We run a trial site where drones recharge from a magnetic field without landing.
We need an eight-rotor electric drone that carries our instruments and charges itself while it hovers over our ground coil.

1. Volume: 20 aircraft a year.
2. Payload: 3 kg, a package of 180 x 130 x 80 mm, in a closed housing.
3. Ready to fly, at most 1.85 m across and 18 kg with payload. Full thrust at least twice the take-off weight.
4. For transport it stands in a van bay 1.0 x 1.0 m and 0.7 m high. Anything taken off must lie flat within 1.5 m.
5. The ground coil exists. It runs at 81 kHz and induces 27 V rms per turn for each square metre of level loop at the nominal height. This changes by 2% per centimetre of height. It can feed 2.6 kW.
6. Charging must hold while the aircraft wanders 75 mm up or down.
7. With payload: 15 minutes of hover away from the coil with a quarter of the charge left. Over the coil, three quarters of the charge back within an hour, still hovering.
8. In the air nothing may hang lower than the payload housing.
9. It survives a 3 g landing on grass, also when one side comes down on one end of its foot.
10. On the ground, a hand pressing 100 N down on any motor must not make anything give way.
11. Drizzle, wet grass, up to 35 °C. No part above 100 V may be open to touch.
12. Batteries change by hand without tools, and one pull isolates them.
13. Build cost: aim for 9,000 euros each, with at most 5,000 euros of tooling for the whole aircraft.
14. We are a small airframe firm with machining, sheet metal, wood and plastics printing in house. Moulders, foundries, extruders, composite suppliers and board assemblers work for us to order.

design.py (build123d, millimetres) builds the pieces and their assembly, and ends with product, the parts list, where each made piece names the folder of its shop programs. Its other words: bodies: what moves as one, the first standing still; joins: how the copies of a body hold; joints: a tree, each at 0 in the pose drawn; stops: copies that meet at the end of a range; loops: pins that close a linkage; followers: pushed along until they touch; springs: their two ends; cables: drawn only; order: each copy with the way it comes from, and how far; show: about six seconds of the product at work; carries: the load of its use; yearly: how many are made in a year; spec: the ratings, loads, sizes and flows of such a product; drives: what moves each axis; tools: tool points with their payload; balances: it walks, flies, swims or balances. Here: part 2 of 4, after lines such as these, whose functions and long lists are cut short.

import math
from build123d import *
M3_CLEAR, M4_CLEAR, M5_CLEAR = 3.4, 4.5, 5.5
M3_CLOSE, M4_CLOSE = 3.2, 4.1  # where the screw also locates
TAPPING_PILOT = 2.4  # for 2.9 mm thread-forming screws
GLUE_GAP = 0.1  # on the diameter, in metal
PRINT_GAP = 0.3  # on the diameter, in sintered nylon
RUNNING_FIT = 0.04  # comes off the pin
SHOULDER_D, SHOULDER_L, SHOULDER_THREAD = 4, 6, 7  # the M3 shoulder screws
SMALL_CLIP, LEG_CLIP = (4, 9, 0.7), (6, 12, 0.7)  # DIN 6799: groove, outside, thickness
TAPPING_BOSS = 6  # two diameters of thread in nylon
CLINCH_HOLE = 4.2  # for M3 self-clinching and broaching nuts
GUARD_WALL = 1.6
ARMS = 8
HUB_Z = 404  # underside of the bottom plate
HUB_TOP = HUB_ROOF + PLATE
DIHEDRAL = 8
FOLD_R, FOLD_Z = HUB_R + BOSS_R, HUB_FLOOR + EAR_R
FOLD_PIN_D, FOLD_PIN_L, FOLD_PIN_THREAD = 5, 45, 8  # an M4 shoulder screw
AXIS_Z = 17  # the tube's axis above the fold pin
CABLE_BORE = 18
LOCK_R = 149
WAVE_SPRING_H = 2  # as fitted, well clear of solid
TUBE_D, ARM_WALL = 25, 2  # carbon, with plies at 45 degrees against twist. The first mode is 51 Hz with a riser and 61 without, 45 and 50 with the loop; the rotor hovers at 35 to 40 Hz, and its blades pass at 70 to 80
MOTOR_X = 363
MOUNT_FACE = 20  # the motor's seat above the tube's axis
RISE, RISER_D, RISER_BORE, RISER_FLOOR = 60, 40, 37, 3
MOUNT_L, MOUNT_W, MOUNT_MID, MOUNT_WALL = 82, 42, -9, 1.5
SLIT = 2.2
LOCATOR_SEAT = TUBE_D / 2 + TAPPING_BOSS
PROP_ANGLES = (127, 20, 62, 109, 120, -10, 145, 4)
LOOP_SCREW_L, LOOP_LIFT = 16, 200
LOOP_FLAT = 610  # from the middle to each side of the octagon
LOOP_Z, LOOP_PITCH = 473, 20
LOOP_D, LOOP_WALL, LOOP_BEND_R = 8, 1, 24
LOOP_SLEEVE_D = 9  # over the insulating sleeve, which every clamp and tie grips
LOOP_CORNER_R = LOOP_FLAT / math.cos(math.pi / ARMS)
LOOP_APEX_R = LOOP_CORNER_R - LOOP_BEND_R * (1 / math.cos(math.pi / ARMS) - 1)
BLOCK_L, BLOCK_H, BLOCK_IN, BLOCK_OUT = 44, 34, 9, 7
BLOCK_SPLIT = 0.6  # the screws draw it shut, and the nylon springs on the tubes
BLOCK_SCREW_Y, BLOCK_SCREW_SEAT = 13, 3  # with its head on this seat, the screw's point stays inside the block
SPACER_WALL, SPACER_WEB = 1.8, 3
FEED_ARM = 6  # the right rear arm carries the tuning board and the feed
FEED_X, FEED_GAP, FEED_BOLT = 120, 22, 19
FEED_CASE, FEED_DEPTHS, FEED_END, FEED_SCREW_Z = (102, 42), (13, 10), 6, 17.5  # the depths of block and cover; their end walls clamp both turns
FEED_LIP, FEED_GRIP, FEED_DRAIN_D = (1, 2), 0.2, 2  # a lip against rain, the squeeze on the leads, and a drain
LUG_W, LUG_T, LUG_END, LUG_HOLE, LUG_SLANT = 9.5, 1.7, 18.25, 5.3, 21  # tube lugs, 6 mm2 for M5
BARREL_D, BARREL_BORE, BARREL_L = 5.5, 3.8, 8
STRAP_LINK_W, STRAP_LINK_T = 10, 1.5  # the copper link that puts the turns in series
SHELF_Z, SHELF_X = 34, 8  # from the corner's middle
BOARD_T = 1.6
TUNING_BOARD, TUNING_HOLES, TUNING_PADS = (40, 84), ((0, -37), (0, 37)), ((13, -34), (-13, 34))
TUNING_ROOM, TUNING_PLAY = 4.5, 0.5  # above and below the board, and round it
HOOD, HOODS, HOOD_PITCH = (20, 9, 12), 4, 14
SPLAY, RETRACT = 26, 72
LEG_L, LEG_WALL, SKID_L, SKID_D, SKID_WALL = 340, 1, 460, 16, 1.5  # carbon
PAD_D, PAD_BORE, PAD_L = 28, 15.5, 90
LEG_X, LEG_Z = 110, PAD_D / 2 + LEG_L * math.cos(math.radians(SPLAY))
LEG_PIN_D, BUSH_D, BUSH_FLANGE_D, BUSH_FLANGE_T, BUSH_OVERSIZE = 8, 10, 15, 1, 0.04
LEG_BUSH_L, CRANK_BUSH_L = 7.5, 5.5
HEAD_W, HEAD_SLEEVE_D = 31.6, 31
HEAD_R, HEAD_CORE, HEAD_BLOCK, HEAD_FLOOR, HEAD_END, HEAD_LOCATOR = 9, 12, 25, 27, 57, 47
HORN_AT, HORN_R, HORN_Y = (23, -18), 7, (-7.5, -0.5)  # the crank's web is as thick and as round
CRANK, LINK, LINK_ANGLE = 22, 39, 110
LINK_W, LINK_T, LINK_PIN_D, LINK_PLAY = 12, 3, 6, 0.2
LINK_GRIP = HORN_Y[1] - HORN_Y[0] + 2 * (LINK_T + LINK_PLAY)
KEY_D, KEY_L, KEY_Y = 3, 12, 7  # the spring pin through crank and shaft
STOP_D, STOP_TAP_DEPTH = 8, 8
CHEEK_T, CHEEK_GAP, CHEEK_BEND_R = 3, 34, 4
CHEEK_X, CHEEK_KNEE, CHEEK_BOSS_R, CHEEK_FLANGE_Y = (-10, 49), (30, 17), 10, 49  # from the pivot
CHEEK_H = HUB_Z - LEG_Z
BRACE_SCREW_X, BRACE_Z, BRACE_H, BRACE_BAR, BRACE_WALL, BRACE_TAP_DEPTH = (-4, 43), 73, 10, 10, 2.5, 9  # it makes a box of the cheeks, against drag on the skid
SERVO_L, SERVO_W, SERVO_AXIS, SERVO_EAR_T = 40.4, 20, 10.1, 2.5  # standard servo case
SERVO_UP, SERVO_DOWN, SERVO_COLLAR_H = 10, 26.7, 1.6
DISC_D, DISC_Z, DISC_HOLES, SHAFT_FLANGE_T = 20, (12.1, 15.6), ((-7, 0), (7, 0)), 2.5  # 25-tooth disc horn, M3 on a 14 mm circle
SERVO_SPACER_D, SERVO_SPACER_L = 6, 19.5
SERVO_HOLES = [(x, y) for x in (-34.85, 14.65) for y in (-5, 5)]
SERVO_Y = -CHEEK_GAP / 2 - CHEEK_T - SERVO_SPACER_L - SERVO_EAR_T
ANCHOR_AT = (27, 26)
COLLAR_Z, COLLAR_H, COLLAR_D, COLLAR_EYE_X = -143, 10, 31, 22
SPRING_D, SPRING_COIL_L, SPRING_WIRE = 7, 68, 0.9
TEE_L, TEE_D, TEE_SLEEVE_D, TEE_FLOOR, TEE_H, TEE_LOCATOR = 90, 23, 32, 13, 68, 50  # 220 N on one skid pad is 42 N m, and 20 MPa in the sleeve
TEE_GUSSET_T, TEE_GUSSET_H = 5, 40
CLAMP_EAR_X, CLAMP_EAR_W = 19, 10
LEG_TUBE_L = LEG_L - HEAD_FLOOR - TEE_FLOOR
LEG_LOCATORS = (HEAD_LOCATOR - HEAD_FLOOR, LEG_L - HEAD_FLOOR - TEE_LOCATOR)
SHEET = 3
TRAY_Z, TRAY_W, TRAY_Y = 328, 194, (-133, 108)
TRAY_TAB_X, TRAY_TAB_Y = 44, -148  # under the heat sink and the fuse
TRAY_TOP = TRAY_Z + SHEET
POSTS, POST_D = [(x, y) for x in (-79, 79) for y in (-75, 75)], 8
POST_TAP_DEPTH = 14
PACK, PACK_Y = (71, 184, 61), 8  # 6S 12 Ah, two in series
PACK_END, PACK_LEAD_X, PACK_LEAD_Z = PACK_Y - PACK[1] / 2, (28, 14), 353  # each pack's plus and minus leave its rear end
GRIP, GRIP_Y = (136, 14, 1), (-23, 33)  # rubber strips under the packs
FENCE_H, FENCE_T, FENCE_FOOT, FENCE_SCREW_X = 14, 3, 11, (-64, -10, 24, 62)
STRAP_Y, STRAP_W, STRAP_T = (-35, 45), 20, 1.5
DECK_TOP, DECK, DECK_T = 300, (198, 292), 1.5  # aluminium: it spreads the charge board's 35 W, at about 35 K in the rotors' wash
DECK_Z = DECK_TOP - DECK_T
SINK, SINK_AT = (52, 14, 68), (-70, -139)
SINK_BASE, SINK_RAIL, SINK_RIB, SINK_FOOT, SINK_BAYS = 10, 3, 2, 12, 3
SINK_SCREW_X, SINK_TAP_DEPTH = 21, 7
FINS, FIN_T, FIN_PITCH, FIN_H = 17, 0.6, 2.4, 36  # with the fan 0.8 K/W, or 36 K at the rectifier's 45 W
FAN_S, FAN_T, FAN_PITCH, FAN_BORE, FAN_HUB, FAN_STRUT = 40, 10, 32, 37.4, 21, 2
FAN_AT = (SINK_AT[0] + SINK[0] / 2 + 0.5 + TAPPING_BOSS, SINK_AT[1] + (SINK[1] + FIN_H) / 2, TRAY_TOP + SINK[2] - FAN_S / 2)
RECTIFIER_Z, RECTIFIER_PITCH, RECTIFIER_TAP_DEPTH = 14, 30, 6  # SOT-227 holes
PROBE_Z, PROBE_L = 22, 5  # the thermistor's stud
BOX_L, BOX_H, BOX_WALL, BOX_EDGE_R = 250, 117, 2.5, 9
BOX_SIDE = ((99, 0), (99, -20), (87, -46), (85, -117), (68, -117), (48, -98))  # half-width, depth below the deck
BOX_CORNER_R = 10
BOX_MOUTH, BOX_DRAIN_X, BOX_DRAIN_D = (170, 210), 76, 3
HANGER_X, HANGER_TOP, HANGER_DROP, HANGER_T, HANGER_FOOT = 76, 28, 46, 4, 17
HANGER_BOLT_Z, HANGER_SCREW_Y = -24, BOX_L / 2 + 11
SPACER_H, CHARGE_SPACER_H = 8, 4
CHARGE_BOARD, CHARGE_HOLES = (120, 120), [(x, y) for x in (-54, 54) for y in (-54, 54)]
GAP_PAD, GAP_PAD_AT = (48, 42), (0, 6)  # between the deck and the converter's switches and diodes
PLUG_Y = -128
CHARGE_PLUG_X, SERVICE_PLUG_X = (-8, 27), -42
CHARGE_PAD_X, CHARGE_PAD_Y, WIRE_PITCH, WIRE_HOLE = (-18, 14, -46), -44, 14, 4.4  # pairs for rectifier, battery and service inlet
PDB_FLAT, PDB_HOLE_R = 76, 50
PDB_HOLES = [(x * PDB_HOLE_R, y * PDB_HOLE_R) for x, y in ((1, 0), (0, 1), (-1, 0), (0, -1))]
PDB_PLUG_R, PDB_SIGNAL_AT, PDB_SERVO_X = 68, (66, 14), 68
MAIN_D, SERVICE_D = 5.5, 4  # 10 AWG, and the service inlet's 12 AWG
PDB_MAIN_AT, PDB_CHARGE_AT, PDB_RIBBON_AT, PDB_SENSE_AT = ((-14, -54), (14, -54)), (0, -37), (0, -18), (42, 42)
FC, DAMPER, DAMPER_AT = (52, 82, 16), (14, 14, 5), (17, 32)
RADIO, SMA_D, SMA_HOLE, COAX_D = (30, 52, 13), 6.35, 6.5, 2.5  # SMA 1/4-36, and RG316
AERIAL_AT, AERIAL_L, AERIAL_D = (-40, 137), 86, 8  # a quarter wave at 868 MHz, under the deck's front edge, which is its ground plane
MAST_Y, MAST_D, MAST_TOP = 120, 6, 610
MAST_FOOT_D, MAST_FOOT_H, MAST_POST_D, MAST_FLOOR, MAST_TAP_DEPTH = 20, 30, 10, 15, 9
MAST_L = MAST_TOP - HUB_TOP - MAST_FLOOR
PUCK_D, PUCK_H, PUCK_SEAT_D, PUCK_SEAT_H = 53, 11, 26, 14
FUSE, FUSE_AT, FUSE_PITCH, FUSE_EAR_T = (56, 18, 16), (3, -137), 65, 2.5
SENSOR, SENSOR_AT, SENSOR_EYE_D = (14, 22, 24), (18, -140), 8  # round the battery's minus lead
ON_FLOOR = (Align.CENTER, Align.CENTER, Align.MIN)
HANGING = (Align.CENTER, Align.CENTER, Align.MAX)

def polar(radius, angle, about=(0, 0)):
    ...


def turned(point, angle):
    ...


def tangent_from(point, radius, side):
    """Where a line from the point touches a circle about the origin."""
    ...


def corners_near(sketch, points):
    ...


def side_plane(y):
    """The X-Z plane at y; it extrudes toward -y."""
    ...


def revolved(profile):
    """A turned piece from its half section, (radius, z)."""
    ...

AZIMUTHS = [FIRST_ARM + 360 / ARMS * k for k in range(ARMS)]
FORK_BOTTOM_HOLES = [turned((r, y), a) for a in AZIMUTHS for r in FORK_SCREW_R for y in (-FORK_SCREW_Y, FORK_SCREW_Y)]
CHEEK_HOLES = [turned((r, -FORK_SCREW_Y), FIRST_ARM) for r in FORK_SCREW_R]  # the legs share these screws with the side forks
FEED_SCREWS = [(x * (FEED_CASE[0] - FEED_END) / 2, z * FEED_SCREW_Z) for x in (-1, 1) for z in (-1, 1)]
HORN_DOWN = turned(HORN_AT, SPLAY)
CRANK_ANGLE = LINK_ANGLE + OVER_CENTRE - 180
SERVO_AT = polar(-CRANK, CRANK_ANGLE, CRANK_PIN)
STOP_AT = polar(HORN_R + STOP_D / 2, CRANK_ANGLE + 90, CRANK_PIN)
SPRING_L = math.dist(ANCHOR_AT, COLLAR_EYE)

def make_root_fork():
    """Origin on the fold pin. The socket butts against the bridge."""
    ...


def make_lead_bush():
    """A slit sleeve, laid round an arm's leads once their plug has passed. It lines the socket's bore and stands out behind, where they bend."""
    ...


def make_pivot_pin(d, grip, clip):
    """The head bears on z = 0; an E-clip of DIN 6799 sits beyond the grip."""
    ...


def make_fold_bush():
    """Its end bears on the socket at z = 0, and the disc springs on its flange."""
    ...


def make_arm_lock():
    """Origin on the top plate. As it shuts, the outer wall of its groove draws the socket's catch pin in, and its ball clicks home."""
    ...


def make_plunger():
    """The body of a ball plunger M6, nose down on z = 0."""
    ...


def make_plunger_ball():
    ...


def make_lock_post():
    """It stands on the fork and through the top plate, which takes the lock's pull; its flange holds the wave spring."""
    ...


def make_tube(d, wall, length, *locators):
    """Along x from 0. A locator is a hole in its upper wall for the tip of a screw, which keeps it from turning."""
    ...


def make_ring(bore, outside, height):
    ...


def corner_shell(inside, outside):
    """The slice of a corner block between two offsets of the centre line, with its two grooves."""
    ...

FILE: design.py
def make_tuning_cover():
    """It lies on the tray at z = 0. Four hollow hoods give it the surface to shed the 4 W of capacitors and fuse."""
    w, length = [size + 2 * TUNING_PLAY for size in TUNING_BOARD]
    with BuildPart() as cover:
        with BuildSketch():
            RectangleRounded(w + 2 * GUARD_WALL, length + 2 * GUARD_WALL, 3 + GUARD_WALL)
        extrude(amount=GUARD_WALL)
        with BuildSketch():  # a lip inside the tray's wall
            RectangleRounded(w - PRINT_GAP, length - PRINT_GAP, 3)
            RectangleRounded(w - 2.5, length - 2.5, 2, mode=Mode.SUBTRACT)
        extrude(amount=-1.5)
        for wall, mode in ((0, Mode.ADD), (1, Mode.SUBTRACT)):
            with BuildSketch():
                with GridLocations(1, HOOD_PITCH, 1, HOODS):
                    RectangleRounded(HOOD[0] - 2 * wall, HOOD[1] - 2 * wall, 2 - wall)
            extrude(amount=HOOD[2] - wall, mode=mode)
        with Locations(*[(x, y, GUARD_WALL) for x, y in TUNING_HOLES]):
            Cylinder(3.5, GUARD_WALL + TUNING_ROOM, align=HANGING)
            Hole(M3_CLEAR / 2)
    return cover.part


def make_corner_cap():
    shell = corner_shell(BLOCK_SPLIT / 2, BLOCK_OUT)
    with BuildPart() as cap:
        add(shell)
        with Locations(*[Plane((BLOCK_OUT, y, 0), z_dir=(1, 0, 0)) for y in (-BLOCK_SCREW_Y, BLOCK_SCREW_Y)]):
            CounterBoreHole(M3_CLEAR / 2, 3.2, BLOCK_OUT - BLOCK_SCREW_SEAT, 20)
    return cap.part


def make_loop_spacer():
    """One of two like halves that clamp both turns in the middle of a side; x points away from the other."""
    with BuildPart() as spacer:
        with BuildSketch(Plane.XZ):
            Rectangle(2 * SPACER_WEB, LOOP_PITCH)
            with Locations((0, -LOOP_PITCH / 2), (0, LOOP_PITCH / 2)):
                Circle(LOOP_SLEEVE_D / 2 + SPACER_WALL)
                Circle(LOOP_SLEEVE_D / 2, mode=Mode.SUBTRACT)
            with Locations((BLOCK_SPLIT / 2, 0)):
                Rectangle(LOOP_D, BLOCK_H, align=(Align.MIN, Align.CENTER), mode=Mode.INTERSECT)
        extrude(amount=BLOCK_L / 2, both=True)
        with Locations(Plane((BLOCK_OUT, -BLOCK_SCREW_Y, 0), z_dir=(1, 0, 0))):
            Cylinder(3.5, BLOCK_OUT - SPACER_WEB, align=HANGING)
            Hole(TAPPING_PILOT / 2)
        with Locations(Plane((SPACER_WEB, BLOCK_SCREW_Y, 0), z_dir=(1, 0, 0))):
            Hole(M3_CLEAR / 2)
    return spacer.part


def feed_shell(side, depth, hole):
    """Half of the case round the loop's terminals, on that side of the tubes' plane, y = 0. Its end walls clamp the tubes, and one of them both leads."""
    w, h = FEED_CASE
    with BuildPart() as shell:
        with BuildSketch(side_plane(side * BLOCK_SPLIT / 2)):
            RectangleRounded(w, h, 3)
            with Locations(*FEED_SCREWS):
                Circle(hole / 2, mode=Mode.SUBTRACT)
        extrude(amount=depth - BLOCK_SPLIT / 2, dir=(0, side, 0))
        with BuildSketch(Plane.XZ):
            RectangleRounded(w - 2 * FEED_END, h - 2 * GUARD_WALL, 2)
        extrude(amount=depth - GUARD_WALL, dir=(0, side, 0), mode=Mode.SUBTRACT)
        with BuildSketch(Plane.YZ):
            with Locations((0, -LOOP_PITCH / 2), (0, LOOP_PITCH / 2)):
                Circle(LOOP_SLEEVE_D / 2)
        extrude(amount=w, both=True, mode=Mode.SUBTRACT)
        with BuildSketch(Plane.YZ):
            SlotCenterToCenter(MAIN_D, MAIN_D - FEED_GRIP)
        extrude(amount=w, mode=Mode.SUBTRACT)
    return shell.part


def make_feed_block():
    """The inner half. A lip along its roof and its floor reaches into the cover and keeps the rain out."""
    shell, (thick, lap), inside = feed_shell(1, FEED_DEPTHS[0], TAPPING_PILOT), FEED_LIP, FEED_CASE[1] / 2 - GUARD_WALL
    with BuildPart() as block:
        add(shell)
        with BuildSketch(Plane.YZ):
            for up in (1, -1):
                face = inside - PRINT_GAP
                Polygon(*[(y, up * z) for y, z in ((-lap, face), (BLOCK_SPLIT, face), (BLOCK_SPLIT, inside), (2 * lap, inside), (lap, face - thick), (-lap, face - thick))][::-up], align=None)
        extrude(amount=FEED_CASE[0] / 2 - FEED_END - 2, both=True)
        with Locations((0, FEED_DEPTHS[0] / 2 + 1, -inside)):
            Cylinder(FEED_DRAIN_D / 2, 4 * GUARD_WALL, mode=Mode.SUBTRACT)
    return block.part


def make_feed_cover():
    """The outer half, over the terminals and the tinned ends of the tubes."""
    return feed_shell(-1, FEED_DEPTHS[1], M3_CLEAR)


def make_series_link():
    """It steps from the end of the upper turn to the start of the lower, midway between the other two ends."""
    half = STRAP_LINK_W / 2
    with BuildPart() as link:
        with BuildSketch() as plan:
            for way in (1, -1):
                SlotCenterPoint((way * FEED_BOLT / 2, -way * LOOP_PITCH / 2), (way * FEED_BOLT, -way * LOOP_PITCH / 2), STRAP_LINK_W)
            Rectangle(STRAP_LINK_W, LOOP_PITCH)
            fillet(corners_near(plan, [(way * half, way * (half - LOOP_PITCH / 2)) for way in (1, -1)]), 2)
        extrude(amount=STRAP_LINK_T)
        with Locations((FEED_BOLT, -LOOP_PITCH / 2), (-FEED_BOLT, LOOP_PITCH / 2)):
            Hole(M5_CLEAR / 2)
    return link.part


def make_ring_terminal():
    """A tube lug. Its palm lies on z = 0, and the lead leaves along x."""
    neck = Plane.YZ.offset(LUG_END - BARREL_L)
    with BuildPart() as lug:
        with BuildSketch():
            Circle(LUG_W / 2)
            Rectangle(LUG_W / 2 + 0.4, LUG_W, align=(Align.MIN, Align.CENTER))
            Circle(LUG_HOLE / 2, mode=Mode.SUBTRACT)
        extrude(amount=LUG_T)
        with BuildSketch(Plane.YZ.offset(LUG_W / 2 + 0.4)):
            with Locations((0, LUG_T / 2)):
                RectangleRounded(LUG_W, LUG_T, 0.3)
        with BuildSketch(neck):
            with Locations((0, BARREL_D / 2)):
                RectangleRounded(BARREL_D, BARREL_D, BARREL_D / 2 - 0.1)
        loft()
        with BuildSketch(neck):
            with Locations((0, BARREL_D / 2)):
                Circle(BARREL_D / 2)
                Circle(BARREL_BORE / 2, mode=Mode.SUBTRACT)
        extrude(amount=BARREL_L)
    return lug.part


def make_board(outline, holes, *drillings):
    """The bare board, with its M3 holes and those for heavy leads and pegs: (diameter, places)."""
    with BuildPart() as board:
        with BuildSketch():
            Polygon(*outline, align=None)
        extrude(amount=BOARD_T)
        for d, places in ((3.2, holes), *drillings):
            with Locations(*places):
                Hole(d / 2)
    return board.part


def wire_pairs(*middles):
    return [(x + way * WIRE_PITCH / 2, y) for x, y in middles for way in (-1, 1)]


def clipped(w, h, cut=3):
    return [(w / 2, cut - h / 2), (w / 2, h / 2 - cut), (w / 2 - cut, h / 2), (cut - w / 2, h / 2), (-w / 2, h / 2 - cut), (-w / 2, cut - h / 2), (cut - w / 2, -h / 2), (w / 2 - cut, -h / 2)]


TUNING_OUTLINE, CHARGE_OUTLINE = clipped(*TUNING_BOARD), clipped(*CHARGE_BOARD)
PDB_OUTLINE = [polar(PDB_FLAT / math.cos(math.pi / ARMS), a + 180 / ARMS) for a in AZIMUTHS]


def make_tuning_board():
    """The loop's fuse, and the series capacitors that tune it."""
    return make_board(TUNING_OUTLINE, TUNING_HOLES, (WIRE_HOLE, TUNING_PADS))


def make_charge_board():
    """The step-down converter and the fuses between the rectifier and the battery."""
    return make_board(CHARGE_OUTLINE, CHARGE_HOLES, (WIRE_HOLE, wire_pairs(*[(x, CHARGE_PAD_Y) for x in CHARGE_PAD_X])))


def make_distribution_board():
    """Eight arm outlets, the motor signals and the regulators."""
    return make_board(PDB_OUTLINE, PDB_HOLES, (WIRE_HOLE, [*PDB_MAIN_AT, PDB_CHARGE_AT]), (1.9, [turned((PDB_PLUG_R, y), a) for a in AZIMUTHS for y in (-2.5, 2.5)]))


# ======== Legs
def make_cheek(side):
    """Origin on the leg's pivot; side -1 carries the servo, 1 the spring."""
    inner, outer = CHEEK_GAP / 2, CHEEK_GAP / 2 + CHEEK_T
    bend_z = CHEEK_H - CHEEK_T - CHEEK_BEND_R
    foot = tangent_from(CHEEK_KNEE, CHEEK_BOSS_R, -1)
    with BuildPart() as cheek:
        with BuildSketch(side_plane(side * (inner + outer) / 2)):
            with BuildLine():
                Polyline(foot, CHEEK_KNEE, (CHEEK_X[1], bend_z - 12), (CHEEK_X[1], bend_z), (CHEEK_X[0], bend_z), (CHEEK_X[0], 0))
                ThreePointArc((CHEEK_X[0], 0), (0, -CHEEK_BOSS_R), foot)
            make_face()
            Circle(LEG_PIN_D / 2, mode=Mode.SUBTRACT)
            with Locations(SERVO_AT):
                Circle(BUSH_D / 2, mode=Mode.SUBTRACT)
            with Locations(STOP_AT):
                Circle(M3_CLEAR / 2, mode=Mode.SUBTRACT)
            with Locations(*[(x, BRACE_Z) for x in BRACE_SCREW_X]):
                Circle(M4_CLOSE / 2, mode=Mode.SUBTRACT)
            with Locations(*cheek_threads(side)):
                Circle(1.5, mode=Mode.SUBTRACT)
        extrude(amount=CHEEK_T / 2, both=True)
        with BuildSketch(Plane.YZ.offset(CHEEK_X[0])):
            with Locations((side * (outer + CHEEK_BEND_R), bend_z)):
                Circle(CHEEK_BEND_R + CHEEK_T)
                Circle(CHEEK_BEND_R, mode=Mode.SUBTRACT)
                Rectangle(10, 10, align=(Align.MAX if side > 0 else Align.MIN, Align.MIN), mode=Mode.INTERSECT)
        extrude(amount=CHEEK_X[1] - CHEEK_X[0])
        with BuildSketch(Plane.XY.offset(CHEEK_H)) as flange:
            with Locations((sum(CHEEK_X) / 2, side * (outer + CHEEK_BEND_R + CHEEK_FLANGE_Y) / 2)):
                Rectangle(CHEEK_X[1] - CHEEK_X[0], CHEEK_FLANGE_Y - outer - CHEEK_BEND_R)
            fillet(corners_near(flange, [(x, side * CHEEK_FLANGE_Y) for x in CHEEK_X]), 6)
            with Locations(*[(x - LEG_X, side * y) for x, y in CHEEK_HOLES]):
                Circle(M3_CLEAR / 2, mode=Mode.SUBTRACT)
        extrude(amount=-CHEEK_T)
    return cheek.part


def cheek_threads(side):
    return [(SERVO_AT[0] + y, SERVO_AT[1] + x) for x, y in SERVO_HOLES] if side < 0 else [ANCHOR_AT]


def make_servo_cheek():
    return make_cheek(-1)


def make_spring_cheek():
    return make_cheek(1)


def make_cheek_brace():
    """A pocketed block between the cheeks, at the height of its screws."""
    middle, span = sum(BRACE_SCREW_X) / 2, BRACE_SCREW_X[1] - BRACE_SCREW_X[0]
    with BuildPart() as brace:
        with Locations((middle, 0)):
            Box(span + BRACE_BAR, CHEEK_GAP, BRACE_H)
        with BuildSketch(Plane.XY.offset(BRACE_WALL - BRACE_H / 2)):
            with Locations((middle, 0)):
                RectangleRounded(span - BRACE_BAR, CHEEK_GAP - 2 * BRACE_WALL, 4.5)
        extrude(amount=BRACE_H, mode=Mode.SUBTRACT)
        with Locations(*[Plane((x, side * CHEEK_GAP / 2, 0), z_dir=(0, side, 0)) for x in BRACE_SCREW_X for side in (-1, 1)]):
            Hole(2, BRACE_TAP_DEPTH)
    return brace.part


def make_leg_head():
    half = HEAD_W / 2
    shoulder = (half, -HEAD_CORE)
    touch = tangent_from(shoulder, HEAD_R, 1)
    with BuildPart() as head:
        with BuildSketch(Plane.XZ):
            with BuildLine():
                Polyline(touch, shoulder, (half, -HEAD_BLOCK), (-half, -HEAD_BLOCK), (-half, shoulder[1]), (-touch[0], touch[1]))
                ThreePointArc((-touch[0], touch[1]), (0, HEAD_R), touch)
            make_face()
            Circle(BUSH_D / 2, mode=Mode.SUBTRACT)
        extrude(amount=half, both=True)
        with BuildSketch(side_plane(HORN_Y[1])):
            with BuildLine():
                slope = math.degrees(math.atan2(HORN_AT[1], HORN_AT[0]) + math.acos((HEAD_R - HORN_R) / math.hypot(*HORN_AT)))
                low, high = polar(HORN_R, -90, HORN_AT), polar(HORN_R, slope, HORN_AT)
                Polyline(high, polar(HEAD_R, slope), (HEAD_R - 2, -HEAD_BLOCK), low)
                ThreePointArc(low, polar(HORN_R, 0, HORN_AT), high)
            make_face()
            with Locations(HORN_AT):
                Circle(LINK_PIN_D / 2, mode=Mode.SUBTRACT)
        extrude(amount=HORN_Y[1] - HORN_Y[0])
        with Locations(Plane((0, 0, -HEAD_END), z_dir=(0, 0, -1))):
            Cylinder(HEAD_SLEEVE_D / 2, HEAD_END - HEAD_BLOCK, align=HANGING)
            CounterBoreHole(CABLE_BORE / 2, (TUBE_D + GLUE_GAP) / 2, HEAD_END - HEAD_FLOOR, HEAD_END - HEAD_CORE)
        chamfer(head.faces().sort_by(Axis.Z)[0].edges(), 0.4)
        with Locations(Plane((0, half, -HEAD_LOCATOR), z_dir=(0, 1, 0))):
            Hole(1.5, half)
    return head.part


def make_leg_pin():
    return make_pivot_pin(LEG_PIN_D, CHEEK_GAP + 2 * CHEEK_T, LEG_CLIP)


def make_bush(length):
    """Its flange bears on z = 0; it is sold oversize for an H7 seat."""
    bore, r, end = LEG_PIN_D / 2, (BUSH_D + BUSH_OVERSIZE) / 2, BUSH_FLANGE_T - length
    return revolved([(bore, BUSH_FLANGE_T), (BUSH_FLANGE_D / 2, BUSH_FLANGE_T), (BUSH_FLANGE_D / 2, 0), (r, 0), (r, end + 0.8), (r - 0.3, end), (bore, end)])


def make_leg_tube():
    return make_tube(TUBE_D, LEG_WALL, LEG_TUBE_L, *LEG_LOCATORS)


def make_skid():
    return make_tube(SKID_D, SKID_WALL, SKID_L)


def make_skid_pad():
    with BuildPart() as pad:
        Cylinder(PAD_D / 2, PAD_L, align=HANGING)
        fillet(pad.edges().filter_by(GeomType.CIRCLE), 3)
        with Locations((0, 0, -5)):
            Cylinder(PAD_BORE / 2, PAD_L, align=HANGING, mode=Mode.SUBTRACT)
    return pad.part


def make_skid_tee():
    """Origin on the skid's axis, which runs along y. Both tubes are bonded in closed sleeves."""
    with BuildPart() as tee:
        Cylinder(TEE_D / 2, TEE_L, rotation=(90, 0, 0))
        Cone(TEE_D / 2 - 1, TEE_SLEEVE_D / 2, TEE_FLOOR - 2, align=ON_FLOOR)
        with Locations((0, 0, TEE_FLOOR - 2)):
            Cylinder(TEE_SLEEVE_D / 2, TEE_H - TEE_FLOOR + 2, align=ON_FLOOR)
        with BuildSketch(Plane.YZ):
            foot, shoulder = TEE_L / 2 - 2, TEE_SLEEVE_D / 2 - 2
            Polygon((-foot, 0), (foot, 0), (foot, TEE_D / 2), (shoulder, TEE_GUSSET_H), (-shoulder, TEE_GUSSET_H), (-foot, TEE_D / 2), align=None)
        extrude(amount=TEE_GUSSET_T / 2, both=True)
        with Locations(Plane((0, LOCATOR_SEAT, TEE_LOCATOR), z_dir=(0, 1, 0))):
            Cylinder(4, TAPPING_BOSS, align=HANGING)
            Hole(TAPPING_PILOT / 2, LOCATOR_SEAT)
        with Locations((0, 0, TEE_H)):
            CounterSinkHole((TUBE_D + PRINT_GAP) / 2, TUBE_D / 2 + 0.7, TEE_H - TEE_FLOOR, 90)
        with BuildSketch(Plane.XZ):
            Circle((SKID_D + PRINT_GAP) / 2)
        extrude(amount=TEE_L, both=True, mode=Mode.SUBTRACT)
    return tee.part


def make_spring_collar():
    face = CHEEK_GAP / 2 - SHOULDER_L
    with BuildPart() as collar:
        Cylinder(COLLAR_D / 2, COLLAR_H)
        with BuildSketch(Plane.XZ):
            with Locations((3 - CLAMP_EAR_X, 0)):
                SlotOverall(16, COLLAR_H - 1)
        extrude(amount=CLAMP_EAR_W / 2, both=True)
        with BuildSketch(side_plane(face)):
            with Locations((COLLAR_EYE_X - 5.5, 0)):
                SlotOverall(20, COLLAR_H - 1)
        extrude(amount=9)
        Hole((TUBE_D + PRINT_GAP) / 2)
        Box(30, SLIT, COLLAR_H, align=(Align.MAX, Align.CENTER, Align.CENTER), mode=Mode.SUBTRACT)
        with BuildSketch(Plane.XZ):
            with Locations((-CLAMP_EAR_X, 0)):
                Circle(M3_CLEAR / 2)
            with Locations((COLLAR_EYE_X, 0)):
                Circle(2)  # heat-set insert M3
        extrude(amount=COLLAR_D, both=True, mode=Mode.SUBTRACT)
    return collar.part


def make_leg_spring():
    eye = 2 + SPRING_WIRE / 2
    with BuildPart() as spring:
        with Locations((0, 0, 5)):
            Cylinder(SPRING_D / 2, SPRING_COIL_L, align=ON_FLOOR)
        with Locations((0, 0, 6)):
            Cylinder(SPRING_D / 2 - SPRING_WIRE, SPRING_COIL_L - 2, align=ON_FLOOR, mode=Mode.SUBTRACT)
        with Locations((0, 0, eye)):
            Cylinder(SPRING_WIRE / 2, SPRING_L - 2 * eye, align=ON_FLOOR)
        with BuildSketch(Plane.XZ):
            with Locations((0, 0), (0, SPRING_L)):
                Circle(2 + SPRING_WIRE)
                Circle(2, mode=Mode.SUBTRACT)
        extrude(amount=SPRING_WIRE / 2 + 0.05, both=True)
    return spring.part


def make_servo_case():
    """Origin under the ears, on the output's axis."""
    with BuildPart() as case:
        with BuildSketch(Plane.XY.offset(-SERVO_DOWN)):
            with Locations((SERVO_AXIS - SERVO_L / 2, 0)):
                RectangleRounded(SERVO_L, SERVO_W, 1)
        extrude(amount=SERVO_UP + SERVO_DOWN)
        with BuildSketch():
            with Locations((SERVO_AXIS - SERVO_L / 2, 0)):
                RectangleRounded(54.5, SERVO_W, 1.6)
            with Locations(*SERVO_HOLES):
                Circle(M3_CLEAR / 2, mode=Mode.SUBTRACT)
        extrude(amount=SERVO_EAR_T)
        with Locations(*[(SERVO_AXIS - SERVO_L / 2, y, z) for y in (-SERVO_W / 2, SERVO_W / 2) for z in (-6, -10, -14, -18)]):
            Box(SERVO_L - 6, 1.6, 2, mode=Mode.SUBTRACT)  # cooling ribs
        with Locations((0, 0, SERVO_UP)):
            Cylinder(6.5, SERVO_COLLAR_H, align=ON_FLOOR)
        with Locations((0, 0, SERVO_UP + SERVO_COLLAR_H)):
            Hole(3, 4)
    return case.part


def make_servo_output():
    """The spline with its disc horn."""
    with BuildPart() as output:
        with Locations((0, 0, DISC_Z[0])):
            Cylinder(2.95, 4.4, align=HANGING)
            Cylinder(DISC_D / 2, DISC_Z[1] - DISC_Z[0], align=ON_FLOOR)
        with Locations(*DISC_HOLES):
            Hole(1.5)
    return output.part


def make_servo_spacer():
    return make_ring(M3_CLEAR, SERVO_SPACER_D, SERVO_SPACER_L)


def make_crank_shaft():
    """z = 0 lies midway between the cheeks. It runs in both, and its flange is screwed to the servo's disc."""
    r, back, end = (LEG_PIN_D - RUNNING_FIT) / 2, SERVO_Y + DISC_Z[1], CHEEK_GAP / 2 + CRANK_BUSH_L - BUSH_FLANGE_T
    with BuildPart() as shaft:
        with BuildSketch(Plane.XZ):
            Polygon((0, back), (DISC_D / 2, back), (DISC_D / 2, back + SHAFT_FLANGE_T), (r, back + SHAFT_FLANGE_T), (r, end - 0.5), (r - 0.5, end), (0, end), align=None)
        revolve(axis=Axis.Z)
        with Locations(*DISC_HOLES):
            Hole(M3_CLEAR / 2)
        with Locations(Plane((0, 0, KEY_Y), z_dir=(0, 1, 0))):
            Hole(KEY_D / 2)
    return shaft.part


def make_crank():
    """Its barrel reaches from bush to bush, and takes the bending off the shaft; the web points along x."""
    with BuildPart() as crank:
        Cylinder(HORN_R, HEAD_W)
        with BuildSketch(Plane.XY.offset(HORN_Y[0])):
            SlotCenterPoint((CRANK / 2, 0), (CRANK, 0), 2 * HORN_R)
        extrude(amount=HORN_Y[1] - HORN_Y[0])
        Hole(LEG_PIN_D / 2)
        with Locations((CRANK, 0)):
            Hole(LINK_PIN_D / 2)
        with Locations(Plane((0, 0, KEY_Y), z_dir=(0, 1, 0))):
            Hole(KEY_D / 2)
    return crank.part


def make_post(d, length, thread, depth):
    """Round bar, tapped at both ends."""
    r = thread / 2
    return revolved([(0, depth), (r, depth), (r, 0), (d / 2, 0), (d / 2, length), (r, length), (r, length - depth), (0, length - depth)])


def make_crank_stop():
    """It also ties the two cheeks together."""
    return make_post(STOP_D, CHEEK_GAP, 3, STOP_TAP_DEPTH)


def make_link_pin():
    return make_pivot_pin(LINK_PIN_D, LINK_GRIP, SMALL_CLIP)


def make_leg_link():
    with BuildPart() as link:
        with BuildSketch():
            SlotCenterPoint((LINK / 2, 0), (LINK, 0), LINK_W)
        extrude(amount=LINK_T)
        with Locations((0, 0), (LINK, 0)):
            Hole(LINK_PIN_D / 2)
    return link.part


# ======== Under the hub
HANGER_SCREWS = [(x, y) for x in (-HANGER_X, HANGER_X) for y in (-HANGER_SCREW_Y, HANGER_SCREW_Y)]
SINK_SCREWS = [(SINK_AT[0] + x, SINK_AT[1]) for x in (-SINK_SCREW_X, SINK_SCREW_X)]
FENCE_SCREWS = [(x, PACK_END - FENCE_T - 3) for x in FENCE_SCREW_X]
FUSE_SCREWS = [(FUSE_AT[0] + x * FUSE_PITCH / 2, FUSE_AT[1]) for x in (-1, 1)]
FAN_HOLES = [(x * FAN_PITCH / 2, y * FAN_PITCH / 2) for x in (-1, 1) for y in (-1, 1)]

def make_battery_tray():
    half, (rear, front) = TRAY_W / 2, TRAY_Y
    with BuildPart() as tray:
        with BuildSketch() as outline:
            Polygon((-half, TRAY_TAB_Y), (TRAY_TAB_X, TRAY_TAB_Y), (TRAY_TAB_X, rear), (half, rear), (half, front), (-half, front), align=None)
            fillet(outline.vertices(), 4)
            with Locations(*[(x * (PACK[0] + 1), y) for x in (-1, 1) for y in STRAP_Y]):
                SlotOverall(STRAP_W + 6, 5, rotation=90, mode=Mode.SUBTRACT)
            with Locations((0, sum(STRAP_Y) / 2)):
                with GridLocations(PACK[0], 56, 2, 3):
                    RectangleRounded(44, 40, 8, mode=Mode.SUBTRACT)
        extrude(amount=SHEET)
        with Locations(*POSTS):
            Hole(M4_CLEAR / 2)
        with Locations(*SINK_SCREWS, *FENCE_SCREWS, *FUSE_SCREWS):
            Hole(M3_CLEAR / 2)
    return tray.part


def make_battery_stop():
    """It stands on the tray at z = 0 and stops both packs. Its tall wall shields them from the heat sink and ducts the air of the fan, which it carries."""
    left, wall, fan_z = SINK_AT[0] - SINK[0] / 2, FAN_AT[1] + FIN_H / 2 + 0.5, FAN_AT[2] - TRAY_TOP
    corner = (Align.MIN, Align.MAX, Align.MIN)
    with BuildPart() as stop:
        with Locations((left, PACK_END)):
            Box(PACK[0] - left, FENCE_T, FENCE_H, align=corner)
            Box(PACK[0] - left, FENCE_FOOT, GUARD_WALL, align=corner)
        with Locations((left, wall + GUARD_WALL)):
            Box(FAN_AT[0] - left, GUARD_WALL, SINK[2], align=corner)
        for x in (left, FAN_AT[0] - GUARD_WALL):
            with BuildSketch(Plane.YZ.offset(x)):
                Polygon((wall, 0), (PACK_END - 1, 0), (PACK_END - 1, FENCE_H), (wall + GUARD_WALL, SINK[2]), (wall, SINK[2]), align=None)
            extrude(amount=GUARD_WALL)
        with BuildSketch(Plane.YZ.offset(FAN_AT[0])):
            with Locations((FAN_AT[1], fan_z)):
                Rectangle(FAN_S, FAN_S)
                Circle(FAN_BORE / 2, mode=Mode.SUBTRACT)
                with Locations(*FAN_HOLES):
                    Circle(TAPPING_PILOT / 2, mode=Mode.SUBTRACT)
        extrude(amount=-TAPPING_BOSS)
        with Locations(*FENCE_SCREWS):
            Cylinder(3.5, 9, align=ON_FLOOR)
            Cylinder(TAPPING_PILOT / 2, 9, align=ON_FLOOR, mode=Mode.SUBTRACT)
    return stop.part


def make_grip_strip():
    with BuildPart() as strip:
        Box(*GRIP, align=ON_FLOOR)
    return strip.part


def make_tray_post():
    return make_post(POST_D, HUB_Z - TRAY_TOP, 4, POST_TAP_DEPTH)


def make_deck_spacer():
    return make_ring(M4_CLEAR, POST_D, TRAY_Z - DECK_TOP)


def make_deck():
    """It carries the box and is its lid. The charge board lies on top, and sheds its heat into it."""
    with BuildPart() as deck:
        with BuildSketch():
            RectangleRounded(*DECK, 6)
        extrude(amount=DECK_T)
        with Locations(*POSTS):
            Hole(M4_CLEAR / 2)
        with Locations(*CHARGE_HOLES):
            Hole(M3_CLEAR / 2)
        with Locations(*HANGER_SCREWS):
            Hole(CLINCH_HOLE / 2)
        with Locations(AERIAL_AT):
            Hole(SMA_HOLE / 2)
    return deck.part


def make_gap_pad():
    """As fitted."""
    with BuildPart() as pad:
        Box(*GAP_PAD, CHARGE_SPACER_H, align=ON_FLOOR)
    return pad.part


def make_aerial_socket():
    """A right-angle SMA bulkhead socket. Its flange lies on z = 0, and the coaxial lead leaves along -x."""
    with BuildPart() as socket:
        with BuildSketch():
            RegularPolygon(4, 6, major_radius=False)
        extrude(amount=2)
        Box(6, 6, 9, align=ON_FLOOR)
        Cylinder(SMA_D / 2, 10, align=HANGING)
        with Locations(Plane((0, 0, 6), z_dir=(-1, 0, 0))):
            Cylinder(2, 12, align=ON_FLOOR)
    return socket.part


def make_aerial_nut():
    with BuildPart() as nut:
        with BuildSketch():
            RegularPolygon(4, 6, major_radius=False)
            Circle(SMA_D / 2, mode=Mode.SUBTRACT)
        extrude(amount=2)
    return nut.part


def make_aerial():
    """A rubber whip along z, with its SMA plug at z = 0."""
    r, bore = AERIAL_D / 2, SMA_D / 2
    return revolved([(0, 6), (bore, 6), (bore, 0), (r + 0.5, 0), (r + 0.5, 10), (r, 12), (r - 1.5, AERIAL_L - 1), (r - 2.5, AERIAL_L), (0, AERIAL_L)])


def box_body(wall=0.0):
    """The box's outside, or with a wall the room in it; z = 0 is under the deck."""
    outline = [*BOX_SIDE, *[(-x, z) for x, z in BOX_SIDE[::-1]]][::-1]
    with BuildPart() as body:
        with BuildSketch(Plane.XZ) as section:
            Polygon(*outline, align=None)
            for corner, radius in ((0, BOX_CORNER_R), (1, 20), (2, 50), (3, BOX_CORNER_R), (4, BOX_CORNER_R), (5, 50)):
                x, z = BOX_SIDE[corner]
                fillet(corners_near(section, [(x, z), (-x, z)]), radius)
            if wall:
                offset(amount=-wall)
        extrude(amount=BOX_L / 2 - wall, both=True)
        fillet([e for f in body.faces().filter_by(Axis.Y) for e in f.edges()], BOX_EDGE_R - wall)
    return body.part


def make_box():
    outside, room = box_body(), box_body(BOX_WALL)
    with BuildPart() as box:
        add(outside)
        add(room, mode=Mode.SUBTRACT)
        with BuildSketch():
            RectangleRounded(*BOX_MOUTH, 12)
        extrude(amount=-2 * BOX_WALL, mode=Mode.SUBTRACT)
        with BuildSketch(Plane.XZ):
            with Locations((-HANGER_X, HANGER_BOLT_Z), (HANGER_X, HANGER_BOLT_Z)):
                Circle(M4_CLEAR / 2)
        extrude(amount=BOX_L, both=True, mode=Mode.SUBTRACT)
        with Locations((-BOX_DRAIN_X, 0, -BOX_H), (BOX_DRAIN_X, 0, -BOX_H)):
            Cylinder(BOX_DRAIN_D / 2, 4 * BOX_WALL, mode=Mode.SUBTRACT)
    return box.part


def make_box_hanger():
    """Its plate lies on the box's end at y = 0, its foot under the deck at z = 0."""
    with BuildPart() as hanger:
        with BuildSketch(Plane.XZ) as face:
            Polygon((-HANGER_TOP / 2, 0), (-HANGER_TOP / 2, -HANGER_T), (-3, -HANGER_DROP), (3, -HANGER_DROP), (HANGER_TOP / 2, -HANGER_T), (HANGER_TOP / 2, 0), align=None)
            fillet(face.vertices().group_by(Axis.Y)[0], 2.5)
            with Locations((0, HANGER_BOLT_Z)):
                Circle(M4_CLEAR / 2, mode=Mode.SUBTRACT)
        extrude(amount=HANGER_T)
        Box(HANGER_TOP, HANGER_FOOT, HANGER_T, align=(Align.CENTER, Align.MAX, Align.MAX))
        for x in (-7, 7):
            with BuildSketch(Plane.YZ.offset(x)):
                Polygon((-HANGER_FOOT, -HANGER_T), (-HANGER_T, -18), (-HANGER_T, -HANGER_T), align=None)
            extrude(amount=1.25, both=True)
        with Locations((0, BOX_L / 2 - HANGER_SCREW_Y, 0)):
            Hole(M3_CLEAR / 2, HANGER_T)
    return hanger.part


def make_heat_sink():
    """It stands on the tray, with its ribs to the rear. On its hidden face the rectifier lies below skived fins."""
    w, depth, h = SINK
    pitch = (h - SINK_FOOT) / SINK_BAYS
    with BuildPart() as sink:
        Box(w, depth, h, align=ON_FLOOR)
        with BuildSketch(side_plane(depth / 2 - SINK_BASE)):
            with Locations((0, (SINK_FOOT + h - SINK_RIB) / 2)):
                with GridLocations(1, pitch, 1, SINK_BAYS):
                    RectangleRounded(w - 2 * SINK_RAIL, pitch - SINK_RIB, 3.5)
        extrude(amount=depth, mode=Mode.SUBTRACT)
        with Locations(*[(0, depth / 2, h - i * FIN_PITCH) for i in range(FINS)]):
            Box(w, FIN_H, FIN_T, align=(Align.CENTER, Align.MIN, Align.MAX))
        with Locations((-SINK_SCREW_X, 0, 0), (SINK_SCREW_X, 0, 0)):
            Cylinder(1.5, SINK_TAP_DEPTH, align=ON_FLOOR, mode=Mode.SUBTRACT)
        with Locations(*[Plane((x * RECTIFIER_PITCH / 2, depth / 2, RECTIFIER_Z), z_dir=(0, 1, 0)) for x in (-1, 1)]):
            Cylinder(2, RECTIFIER_TAP_DEPTH, align=HANGING, mode=Mode.SUBTRACT)
        with Locations(Plane((w / 2, (depth - SINK_BASE) / 2, PROBE_Z), z_dir=(1, 0, 0))):
            Cylinder(1.5, PROBE_L + 1, align=HANGING, mode=Mode.SUBTRACT)
    return sink.part


def make_thermistor():
    """A probe in an M3 stud, from z = 0 down."""
    with BuildPart() as probe:
        with BuildSketch():
            RegularPolygon(2.75, 6, major_radius=False)
        extrude(amount=3)
        Cylinder(1.5, PROBE_L, align=HANGING)
    return probe.part


def make_fan_frame():
    """Its outlet lies on z = 0."""
    with BuildPart() as frame:
        with BuildSketch():
            RectangleRounded(FAN_S, FAN_S, 3.5)
            Circle(FAN_BORE / 2, mode=Mode.SUBTRACT)
            with Locations(*FAN_HOLES):
                Circle(1.75, mode=Mode.SUBTRACT)
        extrude(amount=FAN_T)
        with BuildSketch():
            Circle(FAN_HUB / 2)
            with PolarLocations(0, 3):
                Rectangle(FAN_BORE / 2 + 0.5, 3.8, align=(Align.MIN, Align.CENTER))
        extrude(amount=FAN_STRUT)
    return frame.part


def make_fan_rotor():
    low, high = FAN_STRUT + 0.4, FAN_T - 0.5
    with BuildPart() as rotor:
        with Locations((0, 0, (low + high) / 2)):
            Cylinder(FAN_HUB / 2, high - low)
            with PolarLocations(FAN_HUB / 2 - 1.5, 7):
                Box((FAN_BORE - FAN_HUB) / 2 + 0.5, 9, 0.8, rotation=(40, 0, 0), align=(Align.MIN, Align.CENTER, Align.CENTER))
    return rotor.part


def make_rectifier():
    """SOT-227 bridge."""
    with BuildPart() as bridge:
        with BuildSketch():
            RectangleRounded(38, 25, 3)
        extrude(amount=3)
        Box(21, 25, 10, align=ON_FLOOR)
        with GridLocations(13, 15, 2, 2):
            Cylinder(3.5, 12, align=ON_FLOOR)
        with Locations((-RECTIFIER_PITCH / 2, 0), (RECTIFIER_PITCH / 2, 0)):
            Hole(2.15)
    return bridge.part


def make_case(size, corner, edge=1.0):
    """A bought unit's rounded case, standing on z = 0."""
    with BuildPart() as case:
        with BuildSketch():
            RectangleRounded(size[0], size[1], corner)
        extrude(amount=size[2])
        fillet(case.faces().sort_by(Axis.Z)[-1].edges(), edge)
    return case.part


def make_fuse_holder():
    """It stands on z = 0, with an ear for a screw at each end."""
    case = make_case(FUSE, 4, 2)
    with BuildPart() as holder:
        with BuildSketch():
            SlotCenterToCenter(FUSE_PITCH, 9)
            with Locations((-FUSE_PITCH / 2, 0), (FUSE_PITCH / 2, 0)):
                Circle(M3_CLEAR / 2, mode=Mode.SUBTRACT)
        extrude(amount=FUSE_EAR_T)
        add(case)
    return holder.part


def make_current_sensor():
    """It stands on z = 0; the lead passes through it along x."""
    case = make_case(SENSOR, 2, 1.5)
    with BuildPart() as sensor:
        add(case)
        with Locations(Plane((0, 0, SENSOR[2] - SENSOR[1] / 2), z_dir=(1, 0, 0))):
            Hole(SENSOR_EYE_D / 2)
    return sensor.part


def make_battery():
    with BuildPart() as pack:
        Box(*PACK, align=ON_FLOOR)
        fillet(pack.edges(), 4)
    return pack.part


def make_battery_strap():
    """Round both packs and through the tray, whose underside is z = 0."""
    height = SHEET + GRIP[2] + PACK[2]
    with BuildPart() as strap:
        with BuildSketch(Plane.XZ):
            with Locations((0, height / 2)):
                RectangleRounded(2 * PACK[0] + 2 * STRAP_T, height + 2 * STRAP_T, 1.5 + STRAP_T)
                RectangleRounded(2 * PACK[0], height, 1.5, mode=Mode.SUBTRACT)
        extrude(amount=STRAP_W / 2, both=True)
    return strap.part


def make_plug(w, length, h):
    """A mated pair of keyed two-pole plugs along y, lying on z = 0."""
    with BuildPart() as plug:
        with BuildSketch(Plane.XZ) as section:
            Rectangle(w, h, align=(Align.CENTER, Align.MIN))
            chamfer(section.vertices().group_by(Axis.X)[-1], min(w, h) / 4)
        extrude(amount=length / 2, both=True)
        with Locations((0, 0, h)):
            with GridLocations(1, length / 8, 1, 5):
                Box(w / 2, 1, 1, mode=Mode.SUBTRACT)
    return plug.part


def make_bullet_plug(length):
    """A sleeved 7 mm bullet connector along z from 0."""
    return revolved([(0, 0), (3.5, 0), (6.5, 8), (6.5, length - 12), (5.5, length - 11), (5.5, length - 6), (3.5, length), (0, length)])


def make_radio_receiver():
    """It lies on z = 0; its whip aerial leaves the lower end."""
    case = make_case((24, 36, 10), 2)
    with BuildPart() as receiver:
        add(case)
        with Locations(Plane((-4, 15, 6), z_dir=(1, 0.95, 0))):
            Cylinder(2.5, 22, align=ON_FLOOR)
            Cylinder(1.25, 140, align=ON_FLOOR)
    return receiver.part


def make_cable_tie(d, lead_d, leads, width):
    """Round a tube along x and the leads that lie on its +y side."""
    reach, half = d / 2 + lead_d + 0.2, leads * lead_d / 2 + 0.1
    with BuildPart() as tie:
        with BuildSketch(Plane.YZ):
            for grow, mode in ((1, Mode.ADD), (0, Mode.SUBTRACT)):
                u, v = tangent_from((reach + grow, half + grow), d / 2 + grow, 1)
                Polygon((u, v), (u, -v), (reach + grow, -half - grow), (reach + grow, half + grow), align=None, mode=mode)
                Circle(d / 2 + grow, mode=mode)
        extrude(amount=width / 2, both=True)
        with Locations((0, 0, d / 2 + 0.5)):
            Box(width + 2, width + 2, width, align=ON_FLOOR)
    return tie.part


# ======== On the hub
def make_flight_controller():
    case = make_case(FC, 5, 2)
    with BuildPart() as controller:
        add(case)
        with Locations((0, -FC[1] / 2, FC[2] / 2)):
            Box(FC[0] - 12, 6, 9, mode=Mode.SUBTRACT)  # motor outputs
        with Locations((0, 0, FC[2])):
            with GridLocations(32, 13, 2, 4):
                Box(10, 4.5, 6, mode=Mode.SUBTRACT)  # ports
    return controller.part


def make_telemetry_radio():
    """The SMA plug of its aerial's lead is on its front end."""
    case = make_case(RADIO, 3)
    with BuildPart() as radio:
        add(case)
        with Locations(Plane((-RADIO[0] / 4, RADIO[1] / 2, RADIO[2] / 2), z_dir=(0, 1, 0))):
            Cylinder(4, 9, align=ON_FLOOR)
            Cylinder(2, 15, align=ON_FLOOR)
    return radio.part


def make_damper():
    with BuildPart() as damper:
        Box(*DAMPER, align=ON_FLOOR)
    return damper.part


def make_arming_button():
    return revolved([(0, 0), (8, 0), (8, 9), (5, 10), (4, 10), (4, 13), (0, 13)])


def make_mast_foot():
    r, post, bore = MAST_FOOT_D / 2, MAST_POST_D / 2, (MAST_D + GLUE_GAP) / 2
    return revolved([(0, MAST_TAP_DEPTH), (2, MAST_TAP_DEPTH), (2, 0), (r, 0), (r, 3), (post, 8), (post, MAST_FOOT_H - 0.5), (post - 0.5, MAST_FOOT_H), (bore, MAST_FOOT_H), (bore, MAST_FLOOR), (0, MAST_FLOOR)])


def make_mast():
    with BuildPart() as mast:
        Cylinder(MAST_D / 2, MAST_L, align=ON_FLOOR)
    return mast.part


def make_puck_seat():
    """The mast ends at z = 0."""
    bore = (MAST_D + PRINT_GAP) / 2
    return revolved([(0, 0), (bore, 0), (bore, 3 - PUCK_SEAT_H), (5.5, 3 - PUCK_SEAT_H), (6.5, -2), (PUCK_SEAT_D / 2, 1), (PUCK_SEAT_D / 2, 3), (0, 3)])


def make_gnss_puck():
    r = PUCK_D / 2
    with BuildPart() as puck:
        with BuildSketch(Plane.XZ):
            with BuildLine():
                Polyline((0, PUCK_H), (0, 0), (r - 5, 0), (r, 3), (r, 5))
                Spline((r, 5), (0, PUCK_H), tangents=((-0.3, 1), (-1, 0)))
            make_face()
        revolve(axis=Axis.Z)
    return puck.part


# ======== Standard parts. A screw's head bears on z = 0
def make_screw(head, d, length):
    """head: "cap" ISO 4762, "button" ISO 7380, "pan" thread-forming."""
    r, tip = d / 2, 0.12 * d
    if head == "cap":
        rim, height = {3: 2.75, 4: 3.5}[d], d
        crown = [(rim, 0), (rim, 0.9 * height), (0.9 * rim, height)]
    else:
        rim, height = 0.95 * d, 0.83 * d if head == "pan" else 0.55 * d
        crown = [(rim, 0), (rim, 0.4 * height if head == "pan" else 0.15 * height), (0.8 * rim, 0.68 * height), (0.45 * rim, height)]
    point = [(0.3, -length), (r, 0.8 * d - length)] if head == "pan" else [(r - tip, -length), (r, tip - length)]
    blank = revolved([(0, -length), *point, (r, 0), *crown, (0, height)])
    with BuildPart() as screw:
        add(blank)
        with BuildSketch(Plane.XY.offset(height)):
            RegularPolygon((0.45 if head == "cap" else 0.35) * d, 6)
        extrude(amount=-0.55 * height, mode=Mode.SUBTRACT)
    return screw.part


def make_shoulder_screw(d, length, thread_d, thread_l, head_d, head_h):
    """Its shoulder rises from z = 0, and its thread lies below."""
    r, core = (d - RUNNING_FIT) / 2, thread_d / 2
    blank = revolved([(0, -thread_l), (core - 0.3, -thread_l), (core, 0.3 - thread_l), (core, 0), (r, 0), (r, length), (head_d / 2, length), (head_d / 2, length + head_h), (0, length + head_h)])
    with BuildPart() as screw:
        add(blank)
        with BuildSketch(Plane.XY.offset(length + head_h)):
            RegularPolygon(0.29 * d, 6)
        extrude(amount=-head_h / 2, mode=Mode.SUBTRACT)
    return screw.part


def make_flanged_screw(d, length):
    """ISO 7380-2."""
    button = make_screw("button", d, length)
    with BuildPart() as screw:
        add(button)
        Cylinder(1.175 * d, 0.2 * d, align=ON_FLOOR)
    return screw.part


def make_lock_nut(d):
    flats, body, height = {3: (5.5, 2.4, 4), 4: (7, 3.2, 5), 5: (8, 4.7, 6.2)}[d]
    with BuildPart() as nut:
        with BuildSketch():
            RegularPolygon(flats / 2, 6, major_radius=False)
        extrude(amount=body)
        Cylinder(flats / 2 - 0.2, height, align=ON_FLOOR)
        Hole(d / 2)
    return nut.part


def make_clinch_nut():
    """M3; its shank is pressed into the sheet below z = 0."""
    return revolved([(1.5, -0.9), (CLINCH_HOLE / 2, -0.9), (CLINCH_HOLE / 2, 0), (3.15, 0), (3.15, 1.5), (1.5, 1.5)])


def make_e_clip(groove, outside, thick):
    with BuildPart() as clip:
        with BuildSketch():
            Circle(outside / 2)
            Circle(groove / 2, mode=Mode.SUBTRACT)
            Polygon((0, -0.42 * groove), (outside, -0.8 * groove), (outside, 0.8 * groove), (0, 0.42 * groove), align=None, mode=Mode.SUBTRACT)
        extrude(amount=thick)
    return clip.part


def make_dowel(d, length):
    return revolved([(0, 0), (d / 2 - 0.4, 0), (d / 2, 0.4), (d / 2, length - 0.4), (d / 2 - 0.4, length), (0, length)])


def make_spring_pin():
    """ISO 8752, from z = 0 down, as it sits in its hole."""
    wall, lead_in, slot = 0.6, 0.6, 0.36
    with BuildPart() as pin:
        with Locations((0, 0, -KEY_L / 2)):
            Cylinder(KEY_D / 2, KEY_L)
            chamfer(pin.edges().filter_by(GeomType.CIRCLE), lead_in, wall / 2)
            Cylinder(KEY_D / 2 - wall, KEY_L, mode=Mode.SUBTRACT)
        with Locations((0, -KEY_D / 2, -KEY_L / 2)):
            Box(slot, KEY_D, KEY_L, mode=Mode.SUBTRACT)
    return pin.part


# ======== Places
UP_Y, DOWN_Y, UP_X, FLIP = Rot(-90, 0, 0), Rot(90, 0, 0), Rot(0, 90, 0), Rot(180, 0, 0)  # turn z to +y, -y, +x, -z
EVERY, LOWER, UPPER, RED = range(ARMS), range(0, ARMS, 2), range(1, ARMS, 2), (1, 2)
BLACK = [k for k in EVERY if k not in RED]
PLAIN_CORNERS = [k for k in EVERY if k != FEED_ARM]
SPOKE = [Rot(0, 0, a) for a in AZIMUTHS]
ROOT = [s * Pos(FOLD_R, 0, FOLD_Z) for s in SPOKE]
ARM = [r * Rot(0, -DIHEDRAL, 0) for r in ROOT]
LOCK = [s * Pos(LOCK_R, 0, HUB_TOP) for s in SPOKE]
MOUNT = [a * Pos(MOTOR_X, 0, AXIS_Z) for a in ARM]
MOTOR = [m * Pos(0, 0, MOUNT_FACE + RISE * (k in UPPER)) for k, m in enumerate(MOUNT)]
ROTOR = [m * Rot(0, 0, a) for m, a in zip(MOTOR, PROP_ANGLES)]
CORNER = [s * Pos(LOOP_APEX_R, 0, LOOP_Z) for s in SPOKE]
SPACER = [Rot(0, 0, a) * Pos(LOOP_FLAT, 0, LOOP_Z) for a in range(0, 360, 360 // ARMS)]
SPACER_HALF = [s * Rot(0, 0, a) for s in SPACER for a in (0, 180)]
FEED = Pos(FEED_X, -LOOP_FLAT, LOOP_Z)
FEED_PLUG = MOUNT[FEED_ARM] * Pos(MOUNT_MID, MOUNT_W / 2, 0) * UP_Y * Rot(0, 0, 90)
TERMINAL = [FEED * Pos(x * FEED_BOLT, 0, z * LOOP_PITCH / 2) for x, z in ((1, 1), (-1, 1), (1, -1), (-1, -1))]  # the loop's start, the link's two ends, and the loop's end
TERMINAL_OUT = [t * Pos(0, -LOOP_WALL - under, 0) * DOWN_Y for t, under in zip(TERMINAL, (LUG_T, STRAP_LINK_T, STRAP_LINK_T, 0))]  # where the washers lie
TERMINAL_IN = [t * Pos(0, LOOP_WALL + under, 0) * UP_Y for t, under in zip(TERMINAL, (0, 0, 0, LUG_T))]
LUG = [t * side * Pos(0, 0, LOOP_WALL) * Rot(0, 0, -LUG_SLANT) for t, side in ((TERMINAL[0], DOWN_Y), (TERMINAL[3], UP_Y))]
TUNING = CORNER[FEED_ARM] * Pos(SHELF_X, 0, SHELF_Z)
TIE_X, NOSE_TIE_X, FEED_TIE_X, MARK_TIE_X = (110, 230), 165, range(60, 141, 20), -185  # from the fold pin; along the loop from a corner
FEED_SIDE = SPOKE[FEED_ARM] * Pos(LOOP_CORNER_R, 0, LOOP_Z + LOOP_PITCH / 2) * Rot(0, 0, 90 + 180 / ARMS) * DOWN_Y  # its ties keep a pull off the tuning board's pads
MARK_SIDE = SPOKE[FEED_ARM - 1] * Pos(LOOP_CORNER_R, 0, LOOP_Z + LOOP_PITCH / 2) * Rot(0, 0, 90 - 180 / ARMS) * DOWN_Y
SIDES = ("right", "left")
BRACKET = [Rot(0, 0, a) * Pos(LEG_X, 0, LEG_Z) for a in (0, 180)]
LEG = [b * Rot(0, -SPLAY, 0) for b in BRACKET]
TEE = [leg * Pos(0, 0, -LEG_L) for leg in LEG]
COLLAR = [leg * Pos(0, 0, COLLAR_Z) for leg in LEG]
SERVO = [b * Pos(SERVO_AT[0], SERVO_Y, SERVO_AT[1]) * UP_Y * Rot(0, 0, -90) for b in BRACKET]
CRANKS = [b * Pos(SERVO_AT[0], 0, SERVO_AT[1]) * UP_Y * Rot(0, 0, -CRANK_ANGLE) for b in BRACKET]
LINKS = [b * Pos(HORN_DOWN[0], sum(HORN_Y) / 2, HORN_DOWN[1]) * UP_Y * Rot(0, 0, -LINK_ANGLE) for b in BRACKET]
HANGER = [Pos(x, math.copysign(BOX_L / 2, y), DECK_Z) * Rot(0, 0, 180 * (y > 0)) for x, y in HANGER_SCREWS]
RECTIFIER = Pos(SINK_AT[0], SINK_AT[1] + SINK[1] / 2, TRAY_TOP + RECTIFIER_Z) * UP_Y
PROBE = Pos(SINK_AT[0] + SINK[0] / 2, SINK_AT[1] + (SINK[1] - SINK_BASE) / 2, TRAY_TOP + PROBE_Z) * UP_X
FAN = Pos(*FAN_AT) * UP_X
RECEIVER = BRACKET[1] * Pos(25, CHEEK_GAP / 2 + CHEEK_T, 58.5) * UP_Y
CHARGE = Pos(0, 0, DECK_TOP + CHARGE_SPACER_H)
CHARGE_PLUG = [Pos(x, PLUG_Y, DECK_TOP) * Rot(0, 0, a) for x, a in zip(CHARGE_PLUG_X, (180, 0))]  # the bevelled side is minus
PLUS_PLUG = Pos(36, -158, 368) * Rot(110, 0, 0)  # the three battery plugs hang outside the bay on slack leads, where both hands get round them
MINUS_PLUG = Pos(88, -146, 318) * Rot(0, -40, 0)
PACK_PLUG = Pos(-10, -160, 376) * Rot(110, 0, 0)  # it puts the packs in series
LOOSE_PLUG, RETURN_PLUG = Pos(68, -156, 216) * UP_X, Pos(60, -148, 307) * UP_Y
BALANCE_AT = [(x, PACK_END - 16, 366) for x in (-6, 32)]
SENSOR_PLACE = Pos(*SENSOR_AT, HUB_Z) * FLIP
AERIAL = Pos(*AERIAL_AT, DECK_TOP)
LEG_HOLES = [(sx * x, sy * y) for x, y in CHEEK_HOLES for sx in (1, -1) for sy in (1, -1)]
PLAIN_HOLES = [p for p in FORK_BOTTOM_HOLES if min(math.dist(p, q) for q in LEG_HOLES) > 1]


def on_side(point, y):
    return Pos(point[0], y, point[1])


if __name__ == "__main__":
    m3x4, m3x6, m3x8, m3x12, m3x18, m3x20, m3x25 = [make_screw("button", 3, n) for n in (4, 6, 8, 12, 18, 20, 25)]
    m3x16_cap, loop_screw = make_screw("cap", 3, 16), make_flanged_screw(4, LOOP_SCREW_L)
    m4x8, m4x10, m4x14, m4x20, m4x45 = [make_screw("button", 4, n) for n in (8, 10, 14, 20, 45)]
    m4x12_cap, m4x70_cap, m5x8, m5x14 = make_screw("cap", 4, 12), make_screw("cap", 4, 70), make_screw("button", 5, 8), make_screw("button", 5, 14)
    tapping_short, tapping_long, tapping_longest = [make_screw("pan", 2.9, n) for n in (9.5, 16, 19)]
    plunger, ball, clinch_nut, brace, grip = make_plunger(), make_plunger_ball(), make_clinch_nut(), make_cheek_brace(), make_grip_strip()
    shoulder, small_clip, (nut_3, nut_4, nut_5) = make_shoulder_screw(SHOULDER_D, SHOULDER_L, 3, SHOULDER_THREAD, 7, 3), make_e_clip(*SMALL_CLIP), [make_lock_nut(d) for d in (3, 4, 5)]
    fork, lock, lock_post, wave_spring = make_root_fork(), make_arm_lock(), make_lock_post(), make_ring(9.3, 12, WAVE_SPRING_H)
    fold_pin, fold_bush, lead_bush = make_shoulder_screw(FOLD_PIN_D, FOLD_PIN_L, 4, FOLD_PIN_THREAD, 9, 4), make_fold_bush(), make_lead_bush()
